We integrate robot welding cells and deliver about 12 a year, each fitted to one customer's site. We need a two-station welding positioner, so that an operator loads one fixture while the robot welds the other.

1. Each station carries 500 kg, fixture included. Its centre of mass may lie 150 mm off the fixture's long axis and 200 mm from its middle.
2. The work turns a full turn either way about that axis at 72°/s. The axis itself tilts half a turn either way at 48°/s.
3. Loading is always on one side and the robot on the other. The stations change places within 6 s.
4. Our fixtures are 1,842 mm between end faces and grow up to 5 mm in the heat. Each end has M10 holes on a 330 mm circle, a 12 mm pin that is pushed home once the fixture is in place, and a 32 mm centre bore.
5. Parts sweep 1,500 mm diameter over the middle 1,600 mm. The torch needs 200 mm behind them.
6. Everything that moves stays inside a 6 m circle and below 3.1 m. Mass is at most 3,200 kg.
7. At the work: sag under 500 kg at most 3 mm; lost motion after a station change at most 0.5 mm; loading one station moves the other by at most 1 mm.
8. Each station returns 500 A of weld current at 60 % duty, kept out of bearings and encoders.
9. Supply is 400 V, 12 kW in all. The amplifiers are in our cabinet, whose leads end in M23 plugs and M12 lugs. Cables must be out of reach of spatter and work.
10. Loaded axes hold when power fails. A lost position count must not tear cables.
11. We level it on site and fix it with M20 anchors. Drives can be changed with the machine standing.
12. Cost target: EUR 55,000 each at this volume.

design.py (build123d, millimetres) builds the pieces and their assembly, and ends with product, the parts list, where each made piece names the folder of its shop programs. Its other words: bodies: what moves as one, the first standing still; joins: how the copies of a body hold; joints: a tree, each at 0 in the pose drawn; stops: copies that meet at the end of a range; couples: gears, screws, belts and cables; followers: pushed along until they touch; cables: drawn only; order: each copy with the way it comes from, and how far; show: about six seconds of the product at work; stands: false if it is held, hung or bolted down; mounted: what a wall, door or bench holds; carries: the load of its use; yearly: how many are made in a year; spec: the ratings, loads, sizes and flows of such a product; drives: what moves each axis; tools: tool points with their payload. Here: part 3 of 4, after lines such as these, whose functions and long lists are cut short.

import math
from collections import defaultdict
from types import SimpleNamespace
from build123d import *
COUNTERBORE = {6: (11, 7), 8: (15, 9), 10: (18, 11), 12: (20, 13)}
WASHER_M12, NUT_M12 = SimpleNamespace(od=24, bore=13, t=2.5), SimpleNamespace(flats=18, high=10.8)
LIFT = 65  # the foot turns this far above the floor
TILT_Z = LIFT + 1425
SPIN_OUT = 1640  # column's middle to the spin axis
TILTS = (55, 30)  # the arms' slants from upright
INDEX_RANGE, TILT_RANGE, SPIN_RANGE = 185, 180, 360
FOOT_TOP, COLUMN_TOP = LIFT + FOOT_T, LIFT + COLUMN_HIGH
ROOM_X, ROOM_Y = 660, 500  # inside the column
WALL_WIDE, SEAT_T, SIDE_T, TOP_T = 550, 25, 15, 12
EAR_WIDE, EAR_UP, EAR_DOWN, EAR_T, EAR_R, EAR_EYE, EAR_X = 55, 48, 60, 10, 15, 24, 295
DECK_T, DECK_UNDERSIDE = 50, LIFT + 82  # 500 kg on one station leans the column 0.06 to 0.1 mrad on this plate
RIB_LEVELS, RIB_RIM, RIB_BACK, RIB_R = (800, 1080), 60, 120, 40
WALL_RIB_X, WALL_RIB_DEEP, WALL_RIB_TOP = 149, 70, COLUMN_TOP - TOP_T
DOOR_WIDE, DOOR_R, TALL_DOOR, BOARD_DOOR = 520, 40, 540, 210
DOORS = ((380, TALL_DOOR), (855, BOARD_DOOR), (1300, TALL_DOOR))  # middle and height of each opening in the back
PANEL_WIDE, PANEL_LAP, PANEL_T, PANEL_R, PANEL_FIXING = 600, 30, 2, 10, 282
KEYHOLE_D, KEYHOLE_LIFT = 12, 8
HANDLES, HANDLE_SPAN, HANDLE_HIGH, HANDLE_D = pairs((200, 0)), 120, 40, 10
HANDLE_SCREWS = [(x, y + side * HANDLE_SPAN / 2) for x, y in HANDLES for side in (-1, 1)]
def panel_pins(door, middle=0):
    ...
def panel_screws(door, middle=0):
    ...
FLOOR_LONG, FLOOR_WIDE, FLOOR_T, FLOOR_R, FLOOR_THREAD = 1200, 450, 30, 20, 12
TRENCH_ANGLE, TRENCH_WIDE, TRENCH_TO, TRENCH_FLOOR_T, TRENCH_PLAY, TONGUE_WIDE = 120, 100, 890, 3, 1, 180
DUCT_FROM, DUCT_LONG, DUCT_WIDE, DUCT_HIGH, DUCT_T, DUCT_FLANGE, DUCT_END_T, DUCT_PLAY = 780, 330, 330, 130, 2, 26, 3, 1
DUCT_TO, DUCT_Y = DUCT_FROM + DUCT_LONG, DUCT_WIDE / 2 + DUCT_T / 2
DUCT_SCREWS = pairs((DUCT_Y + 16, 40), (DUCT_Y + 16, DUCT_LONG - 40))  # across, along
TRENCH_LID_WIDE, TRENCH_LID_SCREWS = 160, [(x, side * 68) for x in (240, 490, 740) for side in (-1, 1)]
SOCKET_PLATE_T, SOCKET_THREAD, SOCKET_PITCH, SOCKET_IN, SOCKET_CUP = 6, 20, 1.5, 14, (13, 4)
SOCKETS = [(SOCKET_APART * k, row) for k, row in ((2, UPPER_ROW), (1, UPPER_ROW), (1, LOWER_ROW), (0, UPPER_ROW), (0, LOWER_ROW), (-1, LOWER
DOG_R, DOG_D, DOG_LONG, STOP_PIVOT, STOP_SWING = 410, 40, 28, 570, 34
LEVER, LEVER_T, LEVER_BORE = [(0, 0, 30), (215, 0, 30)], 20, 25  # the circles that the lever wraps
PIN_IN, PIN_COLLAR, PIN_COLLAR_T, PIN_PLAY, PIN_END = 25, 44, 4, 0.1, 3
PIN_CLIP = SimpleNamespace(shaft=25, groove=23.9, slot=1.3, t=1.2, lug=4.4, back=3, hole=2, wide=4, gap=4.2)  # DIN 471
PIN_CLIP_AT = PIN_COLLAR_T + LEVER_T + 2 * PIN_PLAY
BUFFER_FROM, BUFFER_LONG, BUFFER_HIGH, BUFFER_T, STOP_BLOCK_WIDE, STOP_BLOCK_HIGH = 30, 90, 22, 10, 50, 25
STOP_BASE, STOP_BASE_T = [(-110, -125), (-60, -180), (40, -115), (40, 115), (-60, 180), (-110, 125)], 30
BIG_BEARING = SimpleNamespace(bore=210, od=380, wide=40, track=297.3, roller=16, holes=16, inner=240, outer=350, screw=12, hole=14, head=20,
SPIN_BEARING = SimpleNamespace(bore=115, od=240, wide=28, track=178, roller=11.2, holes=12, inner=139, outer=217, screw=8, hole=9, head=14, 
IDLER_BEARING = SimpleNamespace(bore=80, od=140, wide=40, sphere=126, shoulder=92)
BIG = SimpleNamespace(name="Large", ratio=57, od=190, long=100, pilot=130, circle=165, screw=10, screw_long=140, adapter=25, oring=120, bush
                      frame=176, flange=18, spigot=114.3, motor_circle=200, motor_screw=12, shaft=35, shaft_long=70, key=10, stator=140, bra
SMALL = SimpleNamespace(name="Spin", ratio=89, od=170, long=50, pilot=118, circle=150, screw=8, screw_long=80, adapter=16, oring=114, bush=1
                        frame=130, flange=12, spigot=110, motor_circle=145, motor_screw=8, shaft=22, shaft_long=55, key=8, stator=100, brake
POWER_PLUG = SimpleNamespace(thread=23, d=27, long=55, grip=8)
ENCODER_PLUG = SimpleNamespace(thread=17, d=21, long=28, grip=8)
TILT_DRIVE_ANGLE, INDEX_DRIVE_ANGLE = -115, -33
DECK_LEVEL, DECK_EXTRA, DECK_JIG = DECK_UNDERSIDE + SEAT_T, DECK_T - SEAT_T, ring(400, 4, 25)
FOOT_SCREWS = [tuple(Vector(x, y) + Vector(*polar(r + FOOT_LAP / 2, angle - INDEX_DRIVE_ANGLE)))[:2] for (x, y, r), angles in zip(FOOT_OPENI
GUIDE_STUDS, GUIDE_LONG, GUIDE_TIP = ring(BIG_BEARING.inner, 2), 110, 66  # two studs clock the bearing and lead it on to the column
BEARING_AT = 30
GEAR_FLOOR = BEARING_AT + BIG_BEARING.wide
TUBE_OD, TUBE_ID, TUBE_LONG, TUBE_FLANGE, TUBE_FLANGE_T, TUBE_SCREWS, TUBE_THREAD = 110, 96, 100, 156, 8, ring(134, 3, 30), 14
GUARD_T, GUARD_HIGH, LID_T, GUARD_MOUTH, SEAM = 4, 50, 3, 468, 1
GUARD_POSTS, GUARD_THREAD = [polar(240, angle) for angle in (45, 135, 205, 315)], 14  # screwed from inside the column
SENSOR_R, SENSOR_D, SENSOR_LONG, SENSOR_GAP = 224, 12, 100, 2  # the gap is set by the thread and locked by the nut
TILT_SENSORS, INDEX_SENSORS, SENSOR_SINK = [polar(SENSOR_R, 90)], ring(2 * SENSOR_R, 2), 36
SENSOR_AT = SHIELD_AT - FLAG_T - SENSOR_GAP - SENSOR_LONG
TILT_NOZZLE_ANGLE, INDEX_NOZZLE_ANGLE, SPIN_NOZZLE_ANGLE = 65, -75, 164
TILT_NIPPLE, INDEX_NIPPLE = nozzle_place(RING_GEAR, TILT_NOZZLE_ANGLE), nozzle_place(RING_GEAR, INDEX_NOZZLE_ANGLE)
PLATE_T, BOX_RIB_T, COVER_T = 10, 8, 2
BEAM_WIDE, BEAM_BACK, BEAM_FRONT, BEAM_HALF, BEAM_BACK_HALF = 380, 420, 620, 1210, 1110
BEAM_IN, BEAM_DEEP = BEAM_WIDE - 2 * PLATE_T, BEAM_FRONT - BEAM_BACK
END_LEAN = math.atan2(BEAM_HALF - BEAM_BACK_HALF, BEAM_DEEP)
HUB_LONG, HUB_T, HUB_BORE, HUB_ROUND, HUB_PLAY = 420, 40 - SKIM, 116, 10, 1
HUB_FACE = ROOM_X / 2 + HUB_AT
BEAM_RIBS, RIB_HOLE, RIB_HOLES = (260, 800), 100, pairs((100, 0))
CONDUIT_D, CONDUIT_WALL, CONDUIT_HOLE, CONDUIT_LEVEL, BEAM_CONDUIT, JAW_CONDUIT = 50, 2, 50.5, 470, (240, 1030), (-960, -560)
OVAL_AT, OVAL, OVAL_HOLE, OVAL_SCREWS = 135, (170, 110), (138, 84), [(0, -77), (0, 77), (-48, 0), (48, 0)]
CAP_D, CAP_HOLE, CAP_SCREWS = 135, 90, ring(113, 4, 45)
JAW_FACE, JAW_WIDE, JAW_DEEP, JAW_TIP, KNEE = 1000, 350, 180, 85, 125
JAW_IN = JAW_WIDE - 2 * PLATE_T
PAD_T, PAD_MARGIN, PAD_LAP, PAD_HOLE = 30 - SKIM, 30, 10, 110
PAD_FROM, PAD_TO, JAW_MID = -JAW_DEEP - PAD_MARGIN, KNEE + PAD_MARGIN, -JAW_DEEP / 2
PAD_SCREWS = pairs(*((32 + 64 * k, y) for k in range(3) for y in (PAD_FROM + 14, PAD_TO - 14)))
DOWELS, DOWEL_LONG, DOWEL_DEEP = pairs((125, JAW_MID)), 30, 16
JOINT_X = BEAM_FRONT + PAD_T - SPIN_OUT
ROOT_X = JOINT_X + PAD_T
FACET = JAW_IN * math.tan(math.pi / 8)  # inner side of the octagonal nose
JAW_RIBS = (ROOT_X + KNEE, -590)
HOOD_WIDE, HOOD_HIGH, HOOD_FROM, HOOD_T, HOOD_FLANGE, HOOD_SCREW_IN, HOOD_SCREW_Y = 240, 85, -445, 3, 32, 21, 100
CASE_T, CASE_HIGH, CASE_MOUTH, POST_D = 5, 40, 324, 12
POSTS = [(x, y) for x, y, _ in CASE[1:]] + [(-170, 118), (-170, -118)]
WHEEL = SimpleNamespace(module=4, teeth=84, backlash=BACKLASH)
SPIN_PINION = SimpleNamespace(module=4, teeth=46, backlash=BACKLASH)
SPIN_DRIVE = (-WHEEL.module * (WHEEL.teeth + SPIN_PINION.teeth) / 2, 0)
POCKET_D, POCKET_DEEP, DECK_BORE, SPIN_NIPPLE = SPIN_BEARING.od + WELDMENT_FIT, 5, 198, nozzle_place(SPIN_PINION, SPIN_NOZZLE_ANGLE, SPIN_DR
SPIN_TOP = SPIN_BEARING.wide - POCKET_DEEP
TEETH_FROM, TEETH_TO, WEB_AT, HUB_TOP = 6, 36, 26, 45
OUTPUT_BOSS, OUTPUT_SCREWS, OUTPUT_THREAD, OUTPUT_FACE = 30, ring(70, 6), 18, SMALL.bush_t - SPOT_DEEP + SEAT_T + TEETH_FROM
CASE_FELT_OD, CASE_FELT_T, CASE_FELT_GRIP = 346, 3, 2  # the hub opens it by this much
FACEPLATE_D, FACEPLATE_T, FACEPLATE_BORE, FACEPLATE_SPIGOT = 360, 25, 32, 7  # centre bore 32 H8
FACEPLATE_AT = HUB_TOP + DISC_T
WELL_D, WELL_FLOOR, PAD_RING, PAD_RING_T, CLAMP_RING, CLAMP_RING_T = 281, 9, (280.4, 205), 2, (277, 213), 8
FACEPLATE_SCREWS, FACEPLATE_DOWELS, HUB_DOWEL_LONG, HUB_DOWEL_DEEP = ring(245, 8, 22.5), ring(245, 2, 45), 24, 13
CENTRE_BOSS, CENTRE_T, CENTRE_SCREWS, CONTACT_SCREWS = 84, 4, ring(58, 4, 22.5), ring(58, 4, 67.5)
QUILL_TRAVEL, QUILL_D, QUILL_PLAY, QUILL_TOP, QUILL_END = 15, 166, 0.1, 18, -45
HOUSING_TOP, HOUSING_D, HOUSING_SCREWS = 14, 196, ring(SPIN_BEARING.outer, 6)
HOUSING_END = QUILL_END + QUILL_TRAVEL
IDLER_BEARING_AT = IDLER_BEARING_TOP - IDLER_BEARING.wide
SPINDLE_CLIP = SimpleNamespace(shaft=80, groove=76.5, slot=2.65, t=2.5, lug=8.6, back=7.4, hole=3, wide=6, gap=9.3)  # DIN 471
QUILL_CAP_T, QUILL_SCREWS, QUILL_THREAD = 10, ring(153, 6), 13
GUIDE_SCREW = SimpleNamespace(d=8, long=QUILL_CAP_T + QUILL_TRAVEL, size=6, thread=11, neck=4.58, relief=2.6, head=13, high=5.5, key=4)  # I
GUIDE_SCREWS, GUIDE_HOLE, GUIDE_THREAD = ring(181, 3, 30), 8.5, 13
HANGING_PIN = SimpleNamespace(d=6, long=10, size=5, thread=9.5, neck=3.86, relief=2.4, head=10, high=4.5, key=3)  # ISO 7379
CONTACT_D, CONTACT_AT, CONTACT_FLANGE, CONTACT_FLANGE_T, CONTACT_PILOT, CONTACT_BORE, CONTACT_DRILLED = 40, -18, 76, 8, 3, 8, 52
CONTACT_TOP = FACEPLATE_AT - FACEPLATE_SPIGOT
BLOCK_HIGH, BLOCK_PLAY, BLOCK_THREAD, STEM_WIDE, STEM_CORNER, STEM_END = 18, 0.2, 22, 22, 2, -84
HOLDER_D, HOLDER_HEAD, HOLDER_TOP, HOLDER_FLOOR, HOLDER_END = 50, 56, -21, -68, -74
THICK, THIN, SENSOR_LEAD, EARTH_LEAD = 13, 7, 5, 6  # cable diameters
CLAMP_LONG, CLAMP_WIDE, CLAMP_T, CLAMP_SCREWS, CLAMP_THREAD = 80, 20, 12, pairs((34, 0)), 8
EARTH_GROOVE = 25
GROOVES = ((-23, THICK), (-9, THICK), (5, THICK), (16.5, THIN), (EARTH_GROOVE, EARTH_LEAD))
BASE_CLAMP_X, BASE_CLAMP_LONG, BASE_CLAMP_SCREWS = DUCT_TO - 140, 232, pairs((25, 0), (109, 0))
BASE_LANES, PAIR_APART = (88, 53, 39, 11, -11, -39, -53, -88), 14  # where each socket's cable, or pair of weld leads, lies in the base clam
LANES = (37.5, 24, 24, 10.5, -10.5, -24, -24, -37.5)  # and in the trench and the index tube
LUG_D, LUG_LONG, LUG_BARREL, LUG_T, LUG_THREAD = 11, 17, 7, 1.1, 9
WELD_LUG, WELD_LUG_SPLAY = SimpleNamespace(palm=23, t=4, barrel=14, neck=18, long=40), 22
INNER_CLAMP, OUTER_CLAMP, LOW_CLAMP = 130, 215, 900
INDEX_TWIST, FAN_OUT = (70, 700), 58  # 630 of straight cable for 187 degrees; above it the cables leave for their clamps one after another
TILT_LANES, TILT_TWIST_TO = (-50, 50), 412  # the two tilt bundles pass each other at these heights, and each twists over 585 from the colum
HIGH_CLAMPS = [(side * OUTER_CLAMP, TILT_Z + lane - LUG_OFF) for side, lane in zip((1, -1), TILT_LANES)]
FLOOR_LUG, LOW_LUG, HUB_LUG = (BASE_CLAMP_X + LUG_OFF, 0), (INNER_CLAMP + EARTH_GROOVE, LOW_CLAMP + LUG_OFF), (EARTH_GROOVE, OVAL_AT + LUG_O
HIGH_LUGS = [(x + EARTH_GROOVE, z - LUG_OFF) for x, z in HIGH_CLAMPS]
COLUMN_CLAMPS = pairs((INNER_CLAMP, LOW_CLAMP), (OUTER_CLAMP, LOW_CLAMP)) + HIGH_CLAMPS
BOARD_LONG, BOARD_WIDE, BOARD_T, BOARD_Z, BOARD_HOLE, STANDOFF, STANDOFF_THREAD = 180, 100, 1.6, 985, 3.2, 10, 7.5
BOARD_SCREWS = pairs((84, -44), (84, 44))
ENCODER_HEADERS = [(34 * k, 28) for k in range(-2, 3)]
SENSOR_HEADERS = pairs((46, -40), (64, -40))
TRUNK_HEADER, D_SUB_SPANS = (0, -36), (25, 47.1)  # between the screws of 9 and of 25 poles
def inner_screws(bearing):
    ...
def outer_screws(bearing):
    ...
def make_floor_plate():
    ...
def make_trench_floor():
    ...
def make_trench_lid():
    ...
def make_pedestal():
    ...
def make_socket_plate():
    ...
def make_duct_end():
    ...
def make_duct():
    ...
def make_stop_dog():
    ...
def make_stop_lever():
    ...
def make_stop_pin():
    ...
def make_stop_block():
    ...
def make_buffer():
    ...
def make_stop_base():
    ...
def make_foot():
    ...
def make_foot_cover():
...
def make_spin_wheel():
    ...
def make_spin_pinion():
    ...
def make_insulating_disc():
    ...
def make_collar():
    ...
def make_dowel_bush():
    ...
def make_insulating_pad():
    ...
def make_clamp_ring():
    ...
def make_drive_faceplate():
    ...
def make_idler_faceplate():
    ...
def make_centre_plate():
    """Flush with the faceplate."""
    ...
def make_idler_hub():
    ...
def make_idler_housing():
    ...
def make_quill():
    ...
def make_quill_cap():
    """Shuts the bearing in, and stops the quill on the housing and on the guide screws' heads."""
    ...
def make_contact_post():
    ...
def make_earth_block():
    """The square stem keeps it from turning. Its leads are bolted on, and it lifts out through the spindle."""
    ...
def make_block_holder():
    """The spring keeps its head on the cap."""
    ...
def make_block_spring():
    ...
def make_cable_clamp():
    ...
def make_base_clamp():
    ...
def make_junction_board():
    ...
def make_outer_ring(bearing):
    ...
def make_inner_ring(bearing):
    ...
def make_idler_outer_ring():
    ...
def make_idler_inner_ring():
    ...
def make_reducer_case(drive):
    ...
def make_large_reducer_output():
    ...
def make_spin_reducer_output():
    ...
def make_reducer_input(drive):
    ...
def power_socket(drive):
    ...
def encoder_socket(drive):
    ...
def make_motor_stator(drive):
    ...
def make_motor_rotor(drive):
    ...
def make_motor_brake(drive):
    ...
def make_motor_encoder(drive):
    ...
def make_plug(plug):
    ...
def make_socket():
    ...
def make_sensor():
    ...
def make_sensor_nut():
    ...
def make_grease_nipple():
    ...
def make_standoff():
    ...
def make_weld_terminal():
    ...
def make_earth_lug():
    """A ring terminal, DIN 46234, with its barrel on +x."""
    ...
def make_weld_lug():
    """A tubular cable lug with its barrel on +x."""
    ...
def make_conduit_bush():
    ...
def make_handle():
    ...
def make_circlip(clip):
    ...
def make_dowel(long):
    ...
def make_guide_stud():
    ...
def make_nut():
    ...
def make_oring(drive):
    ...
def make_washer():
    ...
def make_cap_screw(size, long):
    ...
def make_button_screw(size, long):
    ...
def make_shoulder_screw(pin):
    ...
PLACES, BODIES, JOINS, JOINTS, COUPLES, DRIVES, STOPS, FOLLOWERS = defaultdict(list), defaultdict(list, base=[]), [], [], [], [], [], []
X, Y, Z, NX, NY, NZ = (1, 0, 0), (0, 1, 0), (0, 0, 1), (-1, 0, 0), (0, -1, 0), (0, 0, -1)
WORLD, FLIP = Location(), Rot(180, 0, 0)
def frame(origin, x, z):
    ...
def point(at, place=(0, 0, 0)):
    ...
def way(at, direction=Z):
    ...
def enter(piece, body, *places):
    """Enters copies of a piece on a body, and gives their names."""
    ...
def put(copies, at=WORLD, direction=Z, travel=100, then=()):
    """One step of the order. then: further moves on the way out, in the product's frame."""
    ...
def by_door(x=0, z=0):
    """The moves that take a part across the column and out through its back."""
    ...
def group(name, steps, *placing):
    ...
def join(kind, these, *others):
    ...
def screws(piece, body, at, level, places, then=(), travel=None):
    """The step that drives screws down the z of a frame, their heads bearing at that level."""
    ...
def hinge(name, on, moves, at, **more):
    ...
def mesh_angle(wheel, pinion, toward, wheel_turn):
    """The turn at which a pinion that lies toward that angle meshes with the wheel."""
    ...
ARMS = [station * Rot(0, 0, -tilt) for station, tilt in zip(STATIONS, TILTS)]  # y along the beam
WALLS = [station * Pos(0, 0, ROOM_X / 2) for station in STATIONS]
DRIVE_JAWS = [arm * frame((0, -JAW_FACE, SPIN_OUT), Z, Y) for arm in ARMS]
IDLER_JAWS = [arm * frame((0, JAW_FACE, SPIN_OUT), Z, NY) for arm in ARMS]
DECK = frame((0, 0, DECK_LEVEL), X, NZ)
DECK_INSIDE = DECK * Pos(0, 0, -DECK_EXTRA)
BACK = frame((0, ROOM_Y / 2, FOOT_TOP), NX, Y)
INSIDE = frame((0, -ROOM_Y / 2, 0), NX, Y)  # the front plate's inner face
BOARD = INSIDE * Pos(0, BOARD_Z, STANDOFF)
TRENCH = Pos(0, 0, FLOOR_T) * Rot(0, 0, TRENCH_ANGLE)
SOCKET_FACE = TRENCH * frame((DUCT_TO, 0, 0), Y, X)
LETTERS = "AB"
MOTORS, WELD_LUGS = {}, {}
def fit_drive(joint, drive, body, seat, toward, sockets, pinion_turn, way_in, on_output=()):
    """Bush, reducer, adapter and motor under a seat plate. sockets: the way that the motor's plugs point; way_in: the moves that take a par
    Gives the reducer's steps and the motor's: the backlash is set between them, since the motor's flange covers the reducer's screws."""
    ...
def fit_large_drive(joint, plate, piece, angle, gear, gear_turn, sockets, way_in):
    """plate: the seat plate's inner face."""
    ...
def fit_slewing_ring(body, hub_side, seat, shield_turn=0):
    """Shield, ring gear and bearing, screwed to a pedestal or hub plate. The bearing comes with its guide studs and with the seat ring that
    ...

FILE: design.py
def close_large_joint(seat, extra, sensors, way_in, sensors_way):
    """From inside the column: the guide studs' nuts, the inner ring's screws, the cable tube and the sensors. extra."""
    inside, bolts = seat * FLIP, [place for place in inner_screws(BIG_BEARING) if place not in GUIDE_STUDS]
    return [put(enter("Washer M12", "column", *(inside * Pos(x, y, extra) for x, y in GUIDE_STUDS)), inside, Z, 50, way_in),
            put(enter("Nut M12", "column", *(inside * Pos(x, y, extra + WASHER_M12.t) for x, y in GUIDE_STUDS)), inside, Z, 50, way_in),
            screws("Screw M12x90" if extra else "Screw M12x60", "column", inside, extra, bolts, way_in),
            put(enter("Cable tube", "column", seat), inside, Z, TUBE_LONG + extra + 15, way_in),
            screws("Screw M6x20", "column", inside, TUBE_FLANGE_T, [(x, -y) for x, y in TUBE_SCREWS], way_in, extra + 35),
            put(enter("Sensor", "column", *(seat * Pos(x, y, SENSOR_AT) for x, y in sensors)), inside, Z, SENSOR_LONG + extra, sensors_way),
            put(enter("Sensor nut", "column", *(seat * Pos(x, y) * FLIP for x, y in sensors)), inside, Z, 5 - SENSOR_AT, sensors_way)]


def fit_greaser(body, plate, name, thickness, place, toward, way_in=()):
    """Nozzle and nipple. plate: the seat plate's inner face; toward: from the gear's axis to the nozzle."""
    nozzle = enter("Grease nozzle", body, plate * Pos(*place, thickness) * Rot(0, 0, toward))
    join("press", nozzle, name)
    return [put(nozzle, plate), put(enter("Grease nipple", body, plate * Pos(*place) * FLIP), plate, NZ, 120 if way_in else 20, way_in)]


def fit_stop(joint, body, at, plate, dog):
    """The lever and its buffers on a plate. at: that plate's face on the joint's axis, with x toward the lever."""
    pivot, name = at * Pos(STOP_PIVOT, 0), f"{joint} stop"
    (_, _, boss), (reach, _, tip) = LEVER
    lean = math.degrees(math.asin((boss - tip) / reach))
    flanks = [(pivot * Rot(0, 0, 180 + side * (STOP_SWING + 90 - lean)) * Pos(boss, 0) * Rot(0, 0, -90 * side) * Pos(BUFFER_FROM, 0), side) for side in (-1, 1)]
    blocks = enter("Stop block", body, *(flank * Pos(0, side * (BUFFER_T + STOP_BLOCK_WIDE / 2)) for flank, side in flanks))
    buffers = enter("Buffer", body, *(flank * Pos(0, 0, STOP_BLOCK_HIGH - BUFFER_HIGH / 2) * Rot(-90 * side, 0, 0) for flank, side in flanks))
    pin, lever = enter("Stop pin", body, pivot), enter("Stop lever", name, pivot * Pos(0, 0, PIN_COLLAR_T) * Rot(0, 0, 180 - STOP_SWING))
    clip = enter("Pin circlip", body, pivot * Pos(0, 0, PIN_CLIP_AT))
    join("weld", blocks, plate)  # MAG fillets, throat 10, on the three free sides
    join("press", pin, plate)
    join("snap", clip, pin)
    hinge(name, body, name, pivot * Pos(0, 0, PIN_COLLAR_T + LEVER_T / 2), range=[0, 2 * STOP_SWING])
    FOLLOWERS.append({"joint": name, "between": lever + dog, "pushed": True})
    for block, buffer, swing in zip(blocks, buffers, (0, 2 * STOP_SWING)):
        join("glue", [buffer], [block])
        STOPS.append({"joint": name, "at": swing, "between": lever + [buffer]})
    return [put(blocks, at), put(buffers, at), put(pin, at), put(lever, at), put(clip, at, Z, 20)]


def fit_weld_lugs(name, body, at, fixing):
    """Two lugs of a weld return on one stud or screw, splayed about the frame's x, with their washer."""
    WELD_LUGS[name] = [at * Pos(0, 0, k * WELD_LUG.t) * Rot(0, 0, side * WELD_LUG_SPLAY) for k, side in enumerate((-1, 1))]
    washer = at * Pos(0, 0, 2 * WELD_LUG.t)
    stack = enter("Weld lug", body, *WELD_LUGS[name]) + enter("Washer M12", body, washer) + enter(fixing, body, washer * Pos(0, 0, WASHER_M12.t))
    return [put([copy], at, Z, 40) for copy in stack]


def fit_clamps(body, at, places, travel, piece="Cable clamp", holes=CLAMP_SCREWS):
    grips = [at * Pos(x, y, CLAMP_T) for x, y in places]
    return [put(enter(piece, body, *grips), at, Z, travel), put(enter(piece, body, *(grip * FLIP for grip in grips)), at, Z, travel),
            screws("Screw M6x30", body, at, 2 * CLAMP_T, [(x + u, y) for x, y in places for u, _ in holes], travel=travel)]


def fit_lugs(body, at, places, turn, travel, then=()):
    """Earth lugs, on spots that are masked from the paint."""
    return [put(enter("Earth lug", body, *(at * Pos(*place) * Rot(0, 0, turn) for place in places)), at, Z, travel, then), screws("Screw M6x8", body, at, LUG_T, places, then, travel)]


def fit_panel(middle, door):
    at = BACK * Pos(0, middle, SIDE_T)
    on_top, piece = at * Pos(0, 0, PANEL_T), "Column panel" if door == TALL_DOOR else "Board panel"
    panel = [put(enter(piece, "column", at)), put(enter("Handle", "column", *(on_top * Pos(*place) for place in HANDLES)), at),
             screws("Button screw M5x10", "column", at * FLIP, 0, HANDLE_SCREWS)]
    return [put(enter("Hanging pin", "column", *(at * Pos(*place) for place in panel_pins(door))), at, Z, 20),
            *group(f"panel at {middle}", panel, at, Y, KEYHOLE_LIFT, [way(at, (0, 0, 100))]), screws("Button screw M6x12", "column", at, PANEL_T, panel_screws(door))]


def weld_base(dog):
    plate, pedestal, strip = enter("Floor plate", "base", WORLD), enter("Pedestal", "base", Pos(0, 0, FLOOR_T)), enter("Trench floor", "base", TRENCH * Pos(0, TRENCH_PLAY / 2, -FLOOR_T))
    walls = enter("Socket plate", "base", SOCKET_FACE * Pos(0, 0, -SOCKET_PLATE_T)) + enter("Duct end", "base", SOCKET_FACE * Pos(0, 0, -DUCT_LONG))
    join("weld", plate, pedestal, walls, strip)  # MAG fillets
    seats, duct = [SOCKET_FACE * Pos(*place) for place in SOCKETS], TRENCH * Pos(DUCT_FROM, 0)
    sockets = enter("Weld terminal", "base", seats[0], seats[7]) + enter("Power socket", "base", *seats[1:4], *seats[5:7]) + enter("Signal socket", "base", seats[4])
    steps = [put(plate), put(strip), put(pedestal), put(walls), *fit_stop("index", "base", Pos(0, 0, FLOOR_T), plate, dog), put(sockets, SOCKET_FACE, Z, 50)]
    for letter, seat in zip(LETTERS, seats[::7]):
        steps += fit_weld_lugs(f"terminal {letter}", "base", seat * frame((0, 0, -SOCKET_IN), NY, NZ), "Nut M12")
    return steps + [*fit_lugs("base", TRENCH, [FLOOR_LUG], 180, 50), *fit_clamps("base", TRENCH * frame((BASE_CLAMP_X, 0, 0), Y, Z), [(0, 0)], 50, "Base clamp", BASE_CLAMP_SCREWS),
                    put(enter("Trench lid", "base", TRENCH), travel=200), screws("Button screw M6x12", "base", TRENCH, LID_T, TRENCH_LID_SCREWS),
                    put(enter("Duct", "base", duct), travel=200), screws("Button screw M6x12", "base", duct, DUCT_T, [(x, y) for y, x in DUCT_SCREWS])]


def weld_column(dogs):
    body, halves = "column", [Rot(0, 0, angle) for angle in (0, 180)]
    foot, walls = enter("Foot", body, Pos(0, 0, LIFT)), enter("Column wall", body, *WALLS)
    front, back = enter("Column front", body, frame((0, -ROOM_Y / 2, FOOT_TOP), X, NY)), enter("Column back", body, BACK)
    deck, top = enter("Column deck", body, DECK_INSIDE), enter("Column top", body, Pos(-ROOM_X / 2, 0, COLUMN_TOP - TOP_T))
    ribs = enter("Column rib", body, *(Pos(0, 0, z) for z in RIB_LEVELS))
    join("weld", foot, walls, front, back, dogs[:1])  # MAG fillets; weldments are stress-relieved before they are machined
    join("weld", walls, front, back, deck, ribs, top)
    join("weld", front + back, deck, top)
    join("weld", back, ribs)
    steps = [put(foot), put(dogs[:1], WORLD, NZ), put(walls), put(front, WORLD, NY), put(deck, WORLD, Y, 600), put(ribs, WORLD, Y, 600)]
    for seat, wall in zip(WALLS, walls):
        long_rib, short_rib = (enter(piece, body, seat * frame((x, WALL_RIB_TOP - TILT_Z, 0), NY, NZ)) for piece, x in (("Long wall rib", WALL_RIB_X), ("Short wall rib", -WALL_RIB_X)))
        join("weld", long_rib + short_rib, [wall], top)
        join("weld", long_rib, ribs[1:])
        steps.append(put(long_rib + short_rib, WORLD, Z, 700))
    steps += [put(back, WORLD, Y), put(top)]
    fittings = [*fit_greaser(body, DECK_INSIDE, deck, DECK_T, INDEX_NIPPLE, INDEX_NOZZLE_ANGLE, by_door()), put(enter("Foot cover", body, Pos(0, 0, LIFT - COVER_T)), WORLD, NZ),
                screws("Button screw M6x12", body, Pos(0, 0, LIFT) * FLIP, COVER_T, [(x, -y) for x, y in FOOT_SCREWS])]
    for half, seat, wall, side, letter, dog in zip(halves, WALLS, walls, front + back, LETTERS, dogs[1:]):
        gussets = enter("Gusset", body, *(half * frame((ROOM_X / 2 + SEAT_T, y, FOOT_TOP), X, NY) for y in (-ROOM_Y / 2, ROOM_Y / 2 + SIDE_T)))
        ears = enter("Ear", body, *(half * frame((x, -ROOM_Y / 2 - SIDE_T, COLUMN_TOP), X, NY) for x in (-EAR_X, EAR_X)))
        outside = seat * Pos(0, 0, SEAT_T)
        downward, guard = outside * Rot(0, 0, -90), outside * Rot(0, 0, TILT_DRIVE_ANGLE)
        stop_base = enter("Stop base", body, downward * Pos(STOP_PIVOT, 0))
        hoop, lid = enter("Guard band", body, guard), enter("Guard lid", body, guard * Pos(0, 0, GUARD_HIGH))
        posts, felt = enter("Guard post", body, *(outside * Pos(*place) for place in GUARD_POSTS)), enter("Guard felt", body, outside * Pos(0, 0, GUARD_HIGH + LID_T))
        join("weld", gussets, foot, [wall])
        join("weld", ears, [side])
        join("weld", stop_base, [wall])
        join("weld", lid, hoop, posts)  # TIG
        join("glue", felt, lid)
        steps += [put(gussets, half, X), put(ears, half, NY), put(stop_base, seat)]
        fittings += [*fit_stop(f"tilt {letter}", body, downward * Pos(0, 0, STOP_BASE_T), stop_base, [dog]), *fit_greaser(body, seat, [wall], SEAT_T, TILT_NIPPLE, TILT_NOZZLE_ANGLE, by_door(z=-80)),
                     *group(f"guard {letter}", [put(lid), put(posts, seat, NZ), put(hoop, seat, NZ), put(felt, seat)], seat),
                     screws("Screw M6x35", body, seat * FLIP, 0, [(x, -y) for x, y in GUARD_POSTS], by_door(z=-20), 120)]
    return steps + fittings


def fit_conduit(piece, body, at, span, ribs, ways_in):
    """A conduit along the z of a frame, welded into its ribs. Gives it, and the steps that fit its two end bushes once the box is painted."""
    tube, steps = enter(piece, body, at * Pos(0, 0, span[0])), []
    join("weld", tube, ribs)
    for end, way_in in zip((at * Pos(0, 0, span[0]) * FLIP, at * Pos(0, 0, span[1])), ways_in):
        bush = enter("Conduit bush", body, end)
        join("press", bush, tube)
        steps.append(put(bush, end, Z, 15, way_in))
    return tube, steps


def pad_frame(jaw):
    return jaw * frame((JOINT_X, 0, 0), Y, X)


def weld_beam(body, arm, jaws, dog):
    hub_plate = enter("Hub plate", body, arm * Pos(0, 0, HUB_FACE + HUB_T) * FLIP)
    sides = enter("Beam side", body, *(arm * frame((x, 0, BEAM_BACK), Y, X) for x in (-BEAM_WIDE / 2, BEAM_IN / 2)))
    back, front = enter("Beam back", body, arm * Pos(0, 0, BEAM_BACK)), enter("Beam front", body, arm * Pos(0, 0, BEAM_FRONT - PLATE_T))
    join("weld", sides, hub_plate, back, front)  # MAG, corner seams and fillets
    join("weld", back, hub_plate, dog)
    steps, closing, bushes, covers = [put(hub_plate), put(back, arm), put(dog, arm, NZ), put(sides, arm)], [put(front, arm)], [], []
    for half, jaw in zip((arm * Rot(0, 0, 180), arm), jaws):
        ribs = enter("Beam rib", body, *(half * frame((0, y, BEAM_BACK + BEAM_DEEP / 2), NX, Y) for y in BEAM_RIBS))
        along, outward = (0, math.sin(END_LEAN), math.cos(END_LEAN)), (0, math.cos(END_LEAN), -math.sin(END_LEAN))
        face = half * frame((0, (BEAM_HALF + BEAM_BACK_HALF) / 2, BEAM_BACK + BEAM_DEEP / 2), along, outward)
        end, pad = enter("Beam end", body, face * Pos(0, 0, -PLATE_T)), enter("Beam pad", body, pad_frame(jaw) * Pos(0, 0, -PAD_T))
        join("weld", sides, ribs, end, pad)
        join("weld", back, ribs, end)
        join("weld", pad, front, end)
        by_oval = [way(half, move) for move in ((0, 0, 60), (0, OVAL_AT + 15 - BEAM_CONDUIT[0], 0), (0, 0, 200))]
        by_pad = [way(half, move) for move in ((0, JAW_FACE - JAW_MID - BEAM_CONDUIT[1] - 15, 0), (0, 0, 250))]
        tube, ends = fit_conduit("Beam conduit", body, half * frame((0, 0, CONDUIT_LEVEL), X, Y), BEAM_CONDUIT, ribs, (by_oval, by_pad))
        steps += [put(ribs, arm, Z, 220), put(tube, half, Y, 900), put(end, face)]
        closing, bushes = closing + [put(pad, arm)], bushes + ends
        oval = half * Pos(0, OVAL_AT, BEAM_FRONT)
        covers += [put(enter("Oval cover", body, oval), oval), screws("Cover screw M5x10", body, oval, COVER_T, OVAL_SCREWS),
                   put(enter("Round cover", body, face), face), screws("Cover screw M5x10", body, face, COVER_T, CAP_SCREWS)]
    return steps + closing + bushes, covers

def weld_jaw(body, jaw, deck_piece):
    flange, deck = enter("Jaw flange", body, pad_frame(jaw)), enter(deck_piece, body, jaw * Pos(0, 0, -SEAT_T))
    sides = enter("Jaw side", body, *(jaw * frame((0, y, 0), X, NY) for y in (JAW_WIDE / 2, -JAW_IN / 2)))
    outer, slope = enter("Jaw outer", body, jaw * Pos(0, 0, -JAW_DEEP)), enter("Jaw slope", body, jaw * slope_frame())
    ribs = enter("Jaw rib", body, *(jaw * frame((x, 0, JAW_MID), Y, X) for x in JAW_RIBS))
    tube, bushes = fit_conduit("Jaw conduit", body, jaw * frame((0, 0, JAW_MID), Y, X), JAW_CONDUIT, ribs, ([way(jaw, (-100, 0, 0))], [way(jaw, (200, 0, 0)), way(jaw, (0, 0, -200))]))
    inner = enter("Jaw inner", body, jaw * Pos(ROOT_X + KNEE, 0, -PLATE_T))
    knee = enter("Jaw knee", body, jaw * frame((ROOT_X + KNEE, 0, 0), (-1, 0, 1), (-1, 0, -1)))
    corners = enter("Nose corner", body, jaw * frame((FACET / 2, -JAW_IN / 2, 0), (1, 1, 0), (1, -1, 0)),
                    jaw * frame((FACET / 2, JAW_IN / 2, 0), (1, -1, 0), (-1, -1, 0)) * Pos(0, 0, -PLATE_T))
    end = enter("Nose end", body, jaw * frame((JAW_IN / 2, 0, 0), NZ, X))
    join("weld", sides, flange, outer, slope, ribs, inner, knee, deck)  # MAG, corner seams and fillets
    join("weld", outer, flange, ribs, slope)
    join("weld", knee, flange, inner)
    join("weld", deck, inner, corners, end)
    join("weld", slope, corners, end)
    join("weld", corners, end)
    for side, corner in zip(reversed(sides), corners):
        join("weld", [side], [corner])
    return deck, [put(flange), put(outer, jaw, X), put(sides, jaw, X), put(ribs, jaw, Z, 200), put(tube, jaw, X, 450), put(slope, jaw, NZ), put(deck, jaw), put(inner, jaw),
                  put(knee, jaw, (1, 0, 1)), put(corners, jaw, X), put(end, jaw, X), *bushes]


def fit_case(body, jaw):
    """Gives the steps that put on the gear case, and those that put on the hood."""
    top = jaw * Pos(0, 0, CASE_HIGH)
    lid, hoop, felt = enter("Case lid", body, top), enter("Case band", body, jaw), enter("Case felt", body, top * Pos(0, 0, -CASE_FELT_T))
    posts = enter("Case post", body, *(jaw * Pos(*place) for place in POSTS))
    hood, cheeks = enter("Hood", body, jaw), enter("Hood cheek", body, *(jaw * frame((0, y, -JAW_DEEP), X, NY) for y in (HOOD_T - HOOD_WIDE / 2, HOOD_WIDE / 2)))
    join("weld", lid, posts, hoop)  # TIG
    join("weld", hood, cheeks)  # TIG
    join("glue", lid, felt)
    hood_fixing = enter("Button screw M6x12", body, *(jaw * place for place in hood_screws()))
    return ([*group(lid[0].lower(), [put(lid), put(posts, jaw, NZ), put(hoop, jaw, NZ), put(felt, jaw, NZ)], jaw), screws("Button screw M6x55", body, top, LID_T, POSTS)],
            [*group(hood[0].lower(), [put(hood), put(cheeks, jaw)], jaw, NZ), put(hood_fixing[:2], jaw, NZ, 20), put(hood_fixing[2:], jaw * slope_frame(), NZ, 20)])


def fit_faceplate(kind, body, at, hub, underneath=()):
    """The insulated faceplate on its hub. underneath: the steps that fit what it carries below."""
    base, well = at * Pos(0, 0, FACEPLATE_AT), at * Pos(0, 0, FACEPLATE_AT + WELL_FLOOR)
    dowels = enter("Hub dowel", body, *(at * Pos(x, y, HUB_TOP - HUB_DOWEL_DEEP + 0.5) for x, y in FACEPLATE_DOWELS))
    plate, bushes = enter(f"{kind} faceplate", body, base), enter("Dowel bush", body, *(base * Pos(*place) for place in FACEPLATE_DOWELS))
    join("press", dowels, hub)
    join("press", bushes, plate)
    return [put(dowels, at), put(enter("Insulating disc", body, at * Pos(0, 0, HUB_TOP)), at), *group(f"{body} faceplate", [put(plate), put(bushes, at), *underneath], at),
            put(enter("Collar", body, *(base * Pos(*place) for place in FACEPLATE_SCREWS)), at), put(enter("Insulating pad", body, well), at),
            put(enter("Clamp ring", body, well * Pos(0, 0, PAD_RING_T)), at), screws("Sunk screw M10x40", body, well, PAD_RING_T + CLAMP_RING_T, FACEPLATE_SCREWS),
            put(enter(f"{kind} centre plate", body, well), at), screws("Sunk screw M6x25", body, base, FACEPLATE_T, CENTRE_SCREWS)]


def build_drive_jaw(letter, jaw):
    body, spin, pocket, inside = f"arm {letter}", f"spin {letter}", jaw * Pos(0, 0, -POCKET_DEEP), jaw * Pos(0, 0, -SEAT_T)
    deck, steps = weld_jaw(body, jaw, "Drive deck")
    hinge(spin, body, spin, jaw * Pos(0, 0, SPIN_TOP), range=[-SPIN_RANGE, SPIN_RANGE])
    turn = mesh_angle(WHEEL, SPIN_PINION, 180, 0)
    shaft = jaw * Pos(*SPIN_DRIVE, TEETH_FROM) * Rot(0, 0, turn)
    pinion, wheel, sleeve = enter("Spin pinion", f"{spin} pinion", shaft), enter("Spin wheel", spin, jaw), enter("Centring sleeve", spin, jaw)
    COUPLES.append({"follows": f"{spin} pinion", "drive": spin, "ratio": -WHEEL.teeth / SPIN_PINION.teeth, "between": pinion + wheel})
    steps += [put(enter("Spin bearing outer ring", body, pocket) + enter("Spin bearing inner ring", spin, pocket), jaw),
              screws("Screw M8x35", body, pocket, SPIN_BEARING.wide - SPIN_BEARING.sink, outer_screws(SPIN_BEARING))]
    steps += fit_greaser(body, inside, deck, SEAT_T, SPIN_NIPPLE, SPIN_NOZZLE_ANGLE)
    reducer, motor = fit_drive(spin, SMALL, body, inside * Pos(*SPIN_DRIVE), 180, 180, turn, [way(jaw, (-30, 0, 0)), way(jaw, (0, 0, -300))])
    steps += [*reducer, put(pinion, jaw), screws("Screw M10x30", f"{spin} pinion", shaft, TEETH_TO - TEETH_FROM - COUNTERBORE[10][1], OUTPUT_SCREWS),
              put(sleeve, jaw), put(wheel, jaw), screws("Screw M8x35", spin, jaw, HUB_TOP - COUNTERBORE[8][1], inner_screws(SPIN_BEARING)), *motor]
    case, hood = fit_case(body, jaw)
    return steps + case + fit_faceplate("Drive", spin, jaw, wheel) + hood


def build_idler_jaw(letter, jaw):
    body, slide, idler, out = f"arm {letter}", f"quill {letter}", f"idler {letter}", jaw * Pos(0, 0, QUILL_TRAVEL)
    _, steps = weld_jaw(body, jaw, "Idler deck")
    middle, below = out * Pos(0, 0, IDLER_BEARING_AT + IDLER_BEARING.wide / 2), out * FLIP
    JOINTS.append({"name": slide, "type": "slide", "on": body, "moves": slide, "at": point(middle), "axis": way(jaw), "range": [-QUILL_TRAVEL, 0], "holds_by": "load"})
    hinge(idler, slide, idler, middle * FLIP)
    hub, housing, quill, cap, holder = enter("Idler hub", idler, out), enter("Idler housing", body, jaw), *(enter(piece, slide, out) for piece in ("Quill", "Quill cap", "Block holder"))
    outer, inner = enter("Idler bearing outer ring", slide, middle), enter("Idler bearing inner ring", idler, middle)
    guides = enter("Guide screw", body, *(jaw * Pos(x, y, HOUSING_END) * FLIP for x, y in GUIDE_SCREWS))
    clip = enter("Spindle circlip", idler, out * Pos(0, 0, IDLER_BEARING_AT - SPINDLE_CLIP.t))
    join("press", inner, hub)
    join("snap", clip, hub)
    join("press", holder, cap)
    STOPS.extend({"joint": slide, "at": at, "between": cap + other} for at, other in ((0, housing), (-QUILL_TRAVEL, guides[:1])))
    unit = [put(hub), put(quill, below), put(outer + inner, below), put(clip, below), put(housing, below),
            *group(f"{slide} cap", [put(cap), put(holder, jaw)], below), screws("Screw M6x20", slide, below, QUILL_CAP_T - QUILL_END, QUILL_SCREWS), put(guides, below),
            put(enter("Block spring", slide, out * Pos(0, 0, HOLDER_FLOOR)), jaw, Z, 130), put(enter("Earth block", slide, out), jaw, Z, 150),
            *fit_weld_lugs(slide, slide, out * frame((0, 0, STEM_END), NX, NZ), "Screw M12x25")]
    steps += [*group(f"{idler} unit", unit, jaw, Z, 120), screws("Screw M8x25", body, jaw, HOUSING_TOP - COUNTERBORE[8][1], HOUSING_SCREWS, travel=100)]
    post = [put(enter("Contact post", idler, out), below), screws("Sunk screw M6x16", idler, below, CONTACT_FLANGE_T - CONTACT_TOP, [(x, -y) for x, y in CONTACT_SCREWS]),
            put(enter("Grease nipple", idler, out * Pos(0, 0, CONTACT_TOP + CONTACT_PILOT)), jaw)]
    case, hood = fit_case(body, jaw)
    return steps + case + fit_faceplate("Idler", idler, out, hub, post) + hood


def build_station(k, dog):
    """One arm on trestles, craned on to the column in two slings, then its tilt drive. Gives these steps and those that close it."""
    letter, arm, seat, jaws = LETTERS[k], ARMS[k], WALLS[k], (DRIVE_JAWS[k], IDLER_JAWS[k])
    body, tilt = f"arm {letter}", f"tilt {letter}"
    hinge(tilt, "column", body, seat * Pos(0, 0, GEAR_FLOOR), range=[TILTS[k] - TILT_RANGE, TILTS[k] + TILT_RANGE])
    steps, covers = weld_beam(body, arm, jaws, dog)
    for jaw, build, name in zip(jaws, (build_drive_jaw, build_idler_jaw), ("drive jaw", "idler jaw")):
        pad = pad_frame(jaw)
        dowels = enter("Dowel", body, *(pad * Pos(x, y, -DOWEL_LONG / 2) for x, y in DOWELS))
        join("press", dowels, [f"Beam pad-{2 * k + 1 + (jaw is jaws[1])}"])
        steps += [put(dowels, pad, Z, 40), *group(f"{name} {letter}", build(letter, jaw), pad), screws("Screw M12x35", body, pad, PAD_T - COUNTERBORE[12][1], PAD_SCREWS, [way(pad, (500, 0, 0))], 60)]
    gear, slewing = fit_slewing_ring(body, arm * Pos(0, 0, ROOM_X / 2), seat)
    inward = 200 * k - 100
    steps = group(body, steps + slewing, seat, Z, 200) + close_large_joint(seat, 0, TILT_SENSORS, by_door(inward), by_door(inward, -150))
    steps += fit_large_drive(tilt, seat, "Large pinion", TILT_DRIVE_ANGLE, gear, -TILTS[k], -90, by_door(inward / 2))
    in_beam = arm * Pos(0, 0, HUB_FACE + HUB_T)
    return steps, fit_lugs(body, in_beam, [HUB_LUG], -90, 250) + fit_clamps(body, in_beam, [(0, -OVAL_AT), (0, OVAL_AT)], 250) + covers


def build_all():
    hinge("index", "base", "column", Pos(0, 0, DECK_LEVEL - BEARING_AT), range=[-INDEX_RANGE, INDEX_RANGE])
    dogs = enter("Stop dog", "column", Pos(-DOG_R, 0, LIFT) * FLIP)
    for letter, arm in zip(LETTERS, ARMS):
        dogs += enter("Arm dog", f"arm {letter}", arm * Pos(0, DOG_R, BEAM_BACK) * FLIP)
    steps = weld_base(dogs[:1])
    gear, slewing = fit_slewing_ring("base", DECK, DECK, shield_turn=-90)
    steps += slewing + group("column", weld_column(dogs), WORLD, Z, 200) + close_large_joint(DECK, DECK_EXTRA, INDEX_SENSORS, by_door(z=40), by_door(z=60))
    steps += fit_large_drive("index", DECK_INSIDE, "Index pinion", INDEX_DRIVE_ANGLE, gear, 0, 180, by_door(-100))
    steps += fit_lugs("column", INSIDE, [LOW_LUG], -90, 600) + fit_lugs("column", INSIDE, HIGH_LUGS, 90, 600)
    closing = []
    for k in range(2):
        opening, covers = build_station(k, [dogs[k + 1]])
        steps, closing = steps + opening, closing + covers
    steps += [put(enter("Standoff", "column", *(BOARD * Pos(x, y, -STANDOFF) for x, y in BOARD_SCREWS)), BOARD, Z, 20),
              put(enter("Junction board", "column", BOARD), BOARD, Z, 600), screws("Button screw M3x6", "column", BOARD, BOARD_T, BOARD_SCREWS)]
    return steps + fit_clamps("column", INSIDE, COLUMN_CLAMPS, 600) + closing + [step for door in DOORS for step in fit_panel(*door)]


ORDER = build_all()


# ================================================================ Cables
# The servo amplifiers, their supplies and the two-channel stop circuit are in the robot's cabinet; its stop button cuts the amplifiers and lets the brakes close.
# 400 V from each amplifier: 4 x 1.5 mm2 to each motor, 7 A rated and 21 A peak (index, tilts), 4 A and 12 A (spins), through its own M23 socket.
# 24 V, 1.2 A from each amplifier's brake output: a pair of 0.75 mm2 in that motor's cable.
# 12 V, 0.7 A from the controller: the signal cable to the junction board, which feeds five encoders and, through a fuse of their own, four sensors, and passes their signals back.
# Signal and encoder cables are screened pairs; each screen ends on its D-sub's metal hood, and the board bonds these to the column.
# Each winding's thermal protector reports through its encoder, and the amplifier cuts an overloaded motor.
# 3.6 V, 0.1 mA from the board's AA cell, through a diode and a resistor: keeps the encoders' turn counts.
# Weld return, 500 A a station at 60 % duty: two leads of 50 mm2 from the earth block to that station's terminal.
# Protective earth: a core in each motor cable, bonded to its socket's shell, and leads of 10 mm2 across the index and both tilt bearings.
# All are torsion cables for 360 degrees a metre; the index asks 300 and the tilts 320, and the free bow from each clamp to its axis gives the length that twisting takes.
def cable(d, finish, *legs):
    """A cable through corners, which are rounded; each leg is a body, a frame and corners in that frame."""
    corners = [(body, (at * Pos(*place)).position) for body, at, *places in legs for place in places]
    through = []
    for k, (body, here) in enumerate(corners):
        come, go = here - corners[max(k - 1, 0)][1], corners[min(k + 1, len(corners) - 1)][1] - here
        come, go = (come if k else go).normalized(), (go if go.length else come).normalized()
        back = 3.3 * d * math.tan(math.radians(come.get_angle(go)) / 2)
        stops = [(here - come * back, come), (here + go * back, go)] if back > 2 else [(here, (come + go).normalized())]
        through += [[body, [round(v, 2) for v in place], [round(v, 4) for v in heading]] for place, heading in stops]
    return {"d": d, "finish": finish, "through": through}


def lug_end(lug, *beyond):
    """Places on the axis of a weld lug's barrel, so far beyond its mouth."""
    return (lug, *((WELD_LUG.long + x, 0, WELD_LUG.barrel / 2) for x in beyond))


def up_from_socket(socket, layer, clamp_x):
    """Through the base clamp, along the trench in one of two layers, up the index tube, through the twisting length and into a low clamp."""
    (across, high), gripped, lane = SOCKETS[socket], BASE_LANES[socket], LANES[socket]
    x, z = 10 * layer, TRENCH_FLOOR_T - FLOOR_T + THICK + layer * THICK / 2
    if socket in (0, 7):  # two return leads end on each weld terminal
        lug = WELD_LUGS[f"terminal {LETTERS[socket == 7]}"][layer < 0]
        gripped, start = gripped + layer * PAIR_APART / 2, ("base", *lug_end(lug, 0, (high - CLAMP_T) / math.cos(math.radians(WELD_LUG_SPLAY)) - WELD_LUG.long))
    else:
        start = ("base", TRENCH, (DUCT_TO - SOCKET_IN + SOCKET_CUP[1], across, high), (DUCT_TO - 45, across, high))
    return [start, ("base", TRENCH, *((BASE_CLAMP_X + along, gripped, CLAMP_T) for along in (38, 0, -28)), (TRENCH_TO - 15, lane, z + FLOOR_T + 2), (DUCT_FROM + 20, lane, z), (x, lane, z),
                    (x, lane, INDEX_TWIST[0] - FLOOR_T)), ("column", TRENCH, (x, lane, INDEX_TWIST[1] + FAN_OUT + 1.5 * x - lane / 2 - FLOOR_T)),
            ("column", INSIDE, (clamp_x, LOW_CLAMP - 50, CLAMP_T), (clamp_x, LOW_CLAMP, CLAMP_T))]


def across_tilt(k, groove, side):
    """From a high clamp at the column's far side, in a level row across the column and through the tilt tube to a clamp under an oval cover."""
    (x, z), level, clamped = HIGH_CLAMPS[k], TILT_Z + TILT_LANES[k], HUB_FACE + HUB_T + CLAMP_T
    return [("column", INSIDE, (x + groove, z - 12, CLAMP_T), (x + groove, z, CLAMP_T), (x + groove, level, CLAMP_T), (x + groove, level, ROOM_Y / 2 + (1 - 2 * k) * groove)),
            (f"arm {LETTERS[k]}", ARMS[k], (groove, 10 * side, TILT_TWIST_TO), (groove, 10 * side, clamped), (groove, side * OVAL_AT, clamped), (groove, side * (OVAL_AT + 12), clamped))]


def into_jaw(k, groove, side):
    """Up the column, across the tilt joint and through the conduits of beam and jaw."""
    x, jaw_y, lane = HIGH_CLAMPS[k][0] + groove, side * (JAW_FACE - JAW_MID), math.copysign(PAIR_APART / 2, groove - (-16 if side > 0 else 10))
    return [("column", INSIDE, (x, RIB_LEVELS[1] + 30, CLAMP_T)), *across_tilt(k, groove, side),
            (f"arm {LETTERS[k]}", ARMS[k], (lane, side * (BEAM_CONDUIT[0] - 15), CONDUIT_LEVEL), (lane, jaw_y, CONDUIT_LEVEL), (lane, jaw_y, SPIN_OUT + JAW_CONDUIT[1] + 20))]


def plug_end(joint, socket, plug, run_in):
    """The last corner and the end of a cable at a motor's plug."""
    drive, body = (SMALL, f"arm {joint[-1]}") if joint.startswith("spin") else (BIG, "column")
    return (body, MOTORS[joint] * Location(socket(drive)), (0, 0, plug.long - plug.grip + run_in), (0, 0, plug.long - plug.grip))


def off_board(header, out):
    return ("column", BOARD, (*header, BOARD_T), (*header, out))


def station_cables(k):
    letter, hand, (first, second, third, thin, _) = LETTERS[k], 2 * k - 1, (x for x, _ in GROOVES)
    body, quill, (weld, spin, tilt) = f"arm {letter}", f"quill {letter}", ((0, 1, 2), (7, 6, 5))[k]
    inner, outer = hand * INNER_CLAMP, HIGH_CLAMPS[k][0]
    leads = [cable(THICK, "black rubber", *up_from_socket(weld, layer, outer + groove), *into_jaw(k, groove, 1), (quill, *lug_end(lug, 60, 0)))
             for layer, groove, lug in zip((1, -1), (first, second), reversed(WELD_LUGS[quill]))]
    home = ("column", WALLS[k], *((*TILT_SENSORS[0], SENSOR_AT - back) for back in (80, 0)))
    station = ("column", DECK, *((*INDEX_SENSORS[k], SENSOR_AT - back) for back in (120, 0)))
    lug_x, lug_z = HIGH_LUGS[k]
    return leads + [
        cable(EARTH_LEAD, EARTH, ("column", INSIDE, (lug_x, lug_z + LUG_LONG, LUG_BARREL / 2)), *across_tilt(k, EARTH_GROOVE, 1),
              (body, ARMS[k], (HUB_LUG[0], HUB_LUG[1] - LUG_LONG, HUB_FACE + HUB_T + LUG_BARREL / 2))),
        cable(THICK, POWER, *up_from_socket(spin, 1, outer + third), *into_jaw(k, third, -1), plug_end(f"spin {letter}", power_socket, POWER_PLUG, 50)),
        cable(THICK, POWER, *up_from_socket(tilt, -1, inner + second), ("column", INSIDE, (inner + second, LOW_CLAMP + 50, CLAMP_T)), plug_end(f"tilt {letter}", power_socket, POWER_PLUG, 60)),
        cable(THIN, SIGNAL, off_board(ENCODER_HEADERS[4 - 4 * k], 90), *into_jaw(k, thin, -1), (body, DRIVE_JAWS[k], (-385, 50, JAW_MID)),
              plug_end(f"spin {letter}", encoder_socket, ENCODER_PLUG, 30)),
        cable(THIN, SIGNAL, off_board(ENCODER_HEADERS[3 - 2 * k], 110 + 220 * k), plug_end(f"tilt {letter}", encoder_socket, ENCODER_PLUG, 50)),
        cable(SENSOR_LEAD, "grey plastic", off_board(SENSOR_HEADERS[2 + k], 60), ("column", INSIDE, (hand * 262, 1030, 30), (hand * 262, 1640, 30)), home),
        cable(SENSOR_LEAD, "grey plastic", off_board(SENSOR_HEADERS[k], 100), ("column", INSIDE, (hand * SENSOR_R, 850, 200)), station)]


POWER, SIGNAL, EARTH = "orange plastic", "green plastic", "#b5c718 plastic"
INDEX_GROOVE, TRUNK_GROOVE = GROOVES[2][0] - INNER_CLAMP, GROOVES[0][0] + INNER_CLAMP
CABLES = [cable(THICK, SIGNAL, *up_from_socket(4, -1, TRUNK_GROOVE), ("column", INSIDE, (TRUNK_GROOVE, 1050, CLAMP_T), (70, 1050, 170)), ("column", BOARD, (*TRUNK_HEADER, 160), (*TRUNK_HEADER, BOARD_T))),
          cable(THICK, POWER, *up_from_socket(3, 1, INDEX_GROOVE), ("column", INSIDE, (INDEX_GROOVE, LOW_CLAMP + 65, CLAMP_T), (-80, LOW_CLAMP + 65, 350)), plug_end("index", power_socket, POWER_PLUG, 54)),
          cable(THIN, SIGNAL, off_board(ENCODER_HEADERS[2], 280), ("column", INSIDE, (-50, 700, 350)), plug_end("index", encoder_socket, ENCODER_PLUG, 60)),
          cable(EARTH_LEAD, EARTH, ("base", TRENCH, (FLOOR_LUG[0] - LUG_LONG, 0, LUG_BARREL / 2), *((x, 0, CLAMP_T) for x in (BASE_CLAMP_X + 12, BASE_CLAMP_X, TRENCH_TO - 15)),
                                    *((x, 0, (TRENCH_FLOOR_T - FLOOR_T) / 2) for x in (DUCT_FROM + 20, 0)), (0, 0, INDEX_TWIST[0] - FLOOR_T)), ("column", WORLD, (0, 0, INDEX_TWIST[1] + 2 * THICK)),
                ("column", INSIDE, *((LOW_LUG[0], LOW_CLAMP + up, CLAMP_T) for up in (-50, 0, 12)), (LOW_LUG[0], LOW_LUG[1] - LUG_LONG, LUG_BARREL / 2))),
          *station_cables(0), *station_cables(1)]


def copies(piece, shape):
    return [place * shape for place in PLACES[piece]]


if __name__ == "__main__":
    assembly = Compound(children=[
        *copies("Floor plate", make_floor_plate()),  # Floor plate
        *copies("Pedestal", make_pedestal()),  # Pedestal
        *copies("Socket plate", make_socket_plate()),  # Socket plate
        *copies("Duct end", make_duct_end()),  # Duct end
        *copies("Trench floor", make_trench_floor()),  # Trench floor
        *copies("Trench lid", make_trench_lid()),  # Trench lid
        *copies("Stop dog", make_stop_dog()),  # Stop dog
        *copies("Arm dog", make_stop_dog()),  # Arm dog
        *copies("Stop lever", make_stop_lever()),  # Stop lever
        *copies("Stop pin", make_stop_pin()),  # Stop pin
        *copies("Stop block", make_stop_block()),  # Stop block
        *copies("Stop base", make_stop_base()),  # Stop base
        *copies("Buffer", make_buffer()),  # Buffer
        *copies("Pin circlip", make_circlip(PIN_CLIP)),  # Pin circlip
        *copies("Weld terminal", make_weld_terminal()),  # Weld terminal
        *copies("Power socket", make_socket()),  # Power socket
        *copies("Signal socket", make_socket()),  # Signal socket
        *copies("Earth lug", make_earth_lug()),  # Earth lug
        *copies("Weld lug", make_weld_lug()),  # Weld lug
        *copies("Base clamp", make_base_clamp()),  # Base clamp
        *copies("Duct", make_duct()),  # Duct
        *copies("Ring gear", make_ring_gear()),  # Ring gear
        *copies("Large bearing outer ring", make_outer_ring(BIG_BEARING)),  # Large bearing outer ring
        *copies("Large bearing inner ring", make_inner_ring(BIG_BEARING)),  # Large bearing inner ring
        *copies("Shield", make_shield()),  # Shield
        *copies("Sensor flag", make_sensor_flag()),  # Sensor flag
        *copies("Bearing seat", make_bearing_seat()),  # Bearing seat
        *copies("Guide stud", make_guide_stud()),  # Guide stud
        *copies("Foot", make_foot()),  # Foot
        *copies("Foot cover", make_foot_cover()),  # Foot cover
        *copies("Column wall", make_column_wall()),  # Column wall
        *copies("Column front", make_column_front()),  # Column front
        *copies("Column back", make_column_back()),  # Column back
        *copies("Column deck", make_column_deck()),  # Column deck
        *copies("Column top", make_column_top()),  # Column top
        *copies("Column rib", make_column_rib()),  # Column rib
        *copies("Long wall rib", make_long_wall_rib()),  # Long wall rib
        *copies("Short wall rib", make_short_wall_rib()),  # Short wall rib
        *copies("Gusset", make_gusset()),  # Gusset
        *copies("Ear", make_ear()),  # Ear
        *copies("Guard band", make_guard_band()),  # Guard band
        *copies("Guard lid", make_guard_lid()),  # Guard lid
        *copies("Guard post", make_guard_post()),  # Guard post
        *copies("Guard felt", make_guard_felt()),  # Guard felt
        *copies("Grease nipple", make_grease_nipple()),  # Grease nipple
        *copies("Grease nozzle", make_grease_nozzle()),  # Grease nozzle
        *copies("Cable tube", make_cable_tube()),  # Cable tube
        *copies("Sensor", make_sensor()),  # Sensor
        *copies("Sensor nut", make_sensor_nut()),  # Sensor nut
        *copies("Large pinion", make_large_pinion()),  # Large pinion
        *copies("Index pinion", make_index_pinion()),  # Index pinion
        *copies("Large bush", make_large_bush()),  # Large bush
        *copies("Pinion washer", make_pinion_washer()),  # Pinion washer
        *copies("Large reducer", make_reducer_case(BIG)),  # Large reducer
        *copies("Large reducer output", make_large_reducer_output()),  # Large reducer output
        *copies("Large reducer input", make_reducer_input(BIG)),  # Large reducer input
        *copies("Large motor stator", make_motor_stator(BIG)),  # Large motor stator
        *copies("Large motor rotor", make_motor_rotor(BIG)),  # Large motor rotor
        *copies("Large motor brake", make_motor_brake(BIG)),  # Large motor brake
        *copies("Large motor encoder", make_motor_encoder(BIG)),  # Large motor encoder
        *copies("Large O-ring", make_oring(BIG)),  # Large O-ring
        *copies("Large adapter", make_large_adapter()),  # Large adapter
        *copies("Power plug", make_plug(POWER_PLUG)),  # Power plug
        *copies("Encoder plug", make_plug(ENCODER_PLUG)),  # Encoder plug
        *copies("Hub plate", make_hub_plate()),  # Hub plate
        *copies("Beam side", make_beam_side()),  # Beam side
        *copies("Beam back", make_beam_back()),  # Beam back
        *copies("Beam front", make_beam_front()),  # Beam front
        *copies("Beam rib", make_beam_rib()),  # Beam rib
        *copies("Beam conduit", make_beam_conduit()),  # Beam conduit
        *copies("Jaw conduit", make_jaw_conduit()),  # Jaw conduit
        *copies("Conduit bush", make_conduit_bush()),  # Conduit bush
        *copies("Beam end", make_beam_end()),  # Beam end
        *copies("Beam pad", make_beam_pad()),  # Beam pad
        *copies("Oval cover", make_oval_cover()),  # Oval cover
        *copies("Round cover", make_round_cover()),  # Round cover
        *copies("Dowel", make_dowel(DOWEL_LONG)),  # Dowel
        *copies("Jaw flange", make_jaw_flange()),  # Jaw flange
        *copies("Drive deck", make_drive_deck()),  # Drive deck
        *copies("Jaw side", make_jaw_side()),  # Jaw side
        *copies("Jaw outer", make_jaw_outer()),  # Jaw outer
        *copies("Jaw slope", make_jaw_slope()),  # Jaw slope
        *copies("Jaw rib", make_jaw_rib()),  # Jaw rib
        *copies("Jaw inner", make_jaw_inner()),  # Jaw inner
        *copies("Jaw knee", make_jaw_knee()),  # Jaw knee
        *copies("Nose corner", make_nose_corner()),  # Nose corner
        *copies("Nose end", make_nose_end()),  # Nose end
        *copies("Spin pinion", make_spin_pinion()),  # Spin pinion
        *copies("Spin wheel", make_spin_wheel()),  # Spin wheel
        *copies("Centring sleeve", make_centring_sleeve()),  # Centring sleeve
        *copies("Spin bearing outer ring", make_outer_ring(SPIN_BEARING)),  # Spin bearing outer ring
        *copies("Spin bearing inner ring", make_inner_ring(SPIN_BEARING)),  # Spin bearing inner ring
        *copies("Spin reducer", make_reducer_case(SMALL)),  # Spin reducer
        *copies("Spin reducer output", make_spin_reducer_output()),  # Spin reducer output
        *copies("Spin reducer input", make_reducer_input(SMALL)),  # Spin reducer input
        *copies("Spin motor stator", make_motor_stator(SMALL)),  # Spin motor stator
        *copies("Spin motor rotor", make_motor_rotor(SMALL)),  # Spin motor rotor
        *copies("Spin motor brake", make_motor_brake(SMALL)),  # Spin motor brake
        *copies("Spin motor encoder", make_motor_encoder(SMALL)),  # Spin motor encoder
        *copies("Spin O-ring", make_oring(SMALL)),  # Spin O-ring
        *copies("Spin adapter", make_spin_adapter()),  # Spin adapter
        *copies("Spin bush", make_spin_bush()),  # Spin bush
        *copies("Drive faceplate", make_drive_faceplate()),  # Drive faceplate
        *copies("Case lid", make_case_lid()),  # Case lid
        *copies("Case band", make_case_band()),  # Case band
        *copies("Case felt", make_case_felt()),  # Case felt
        *copies("Case post", make_case_post()),  # Case post
        *copies("Hood", make_hood()),  # Hood
        *copies("Hood cheek", make_hood_cheek()),  # Hood cheek
        *copies("Insulating disc", make_insulating_disc()),  # Insulating disc
        *copies("Collar", make_collar()),  # Collar
        *copies("Dowel bush", make_dowel_bush()),  # Dowel bush
        *copies("Insulating pad", make_insulating_pad()),  # Insulating pad
        *copies("Clamp ring", make_clamp_ring()),  # Clamp ring
        *copies("Drive centre plate", make_centre_plate()),  # Drive centre plate
        *copies("Idler centre plate", make_centre_plate()),  # Idler centre plate
        *copies("Hub dowel", make_dowel(HUB_DOWEL_LONG)),  # Hub dowel

        *copies("Idler deck", make_idler_deck()),  # Idler deck
        *copies("Block holder", make_block_holder()),  # Block holder
        *copies("Block spring", make_block_spring()),  # Block spring
        *copies("Earth block", make_earth_block()),  # Earth block
        *copies("Idler faceplate", make_idler_faceplate()),  # Idler faceplate
        *copies("Idler hub", make_idler_hub()),  # Idler hub
        *copies("Idler housing", make_idler_housing()),  # Idler housing
        *copies("Quill", make_quill()),  # Quill
        *copies("Quill cap", make_quill_cap()),  # Quill cap
        *copies("Idler bearing outer ring", make_idler_outer_ring()),  # Idler bearing outer ring
        *copies("Idler bearing inner ring", make_idler_inner_ring()),  # Idler bearing inner ring
        *copies("Spindle circlip", make_circlip(SPINDLE_CLIP)),  # Spindle circlip
        *copies("Guide screw", make_shoulder_screw(GUIDE_SCREW)),  # Guide screw
        *copies("Contact post", make_contact_post()),  # Contact post
        *copies("Cable clamp", make_cable_clamp()),  # Cable clamp
        *copies("Standoff", make_standoff()),  # Standoff
        *copies("Junction board", make_junction_board()),  # Junction board
        *copies("Column panel", make_column_panel()),  # Column panel
        *copies("Board panel", make_board_panel()),  # Board panel
        *copies("Handle", make_handle()),  # Handle
        *copies("Hanging pin", make_shoulder_screw(HANGING_PIN)),  # Hanging pin
        *copies("Washer M12", make_washer()),  # Washer M12
        *copies("Nut M12", make_nut()),  # Nut M12
        *copies("Screw M6x8", make_cap_screw(6, 8)),  # Screw M6x8
        *copies("Screw M6x30", make_cap_screw(6, 30)),  # Screw M6x30
        *copies("Button screw M6x12", make_button_screw(6, 12)),  # Button screw M6x12
        *copies("Screw M12x60", make_cap_screw(12, 60)),  # Screw M12x60
        *copies("Screw M6x20", make_cap_screw(6, 20)),  # Screw M6x20
        *copies("Screw M12x40", make_cap_screw(12, 40)),  # Screw M12x40
        *copies("Cover screw M5x10", make_button_screw(5, 10)),  # Cover screw M5x10
        *copies("Screw M8x35", make_cap_screw(8, 35)),  # Screw M8x35
        *copies("Screw M8x80", make_cap_screw(8, 80)),  # Screw M8x80
        *copies("Screw M10x30", make_cap_screw(10, 30)),  # Screw M10x30
        *copies("Button screw M6x55", make_button_screw(6, 55)),  # Button screw M6x55
        *copies("Screw M12x35", make_cap_screw(12, 35)),  # Screw M12x35
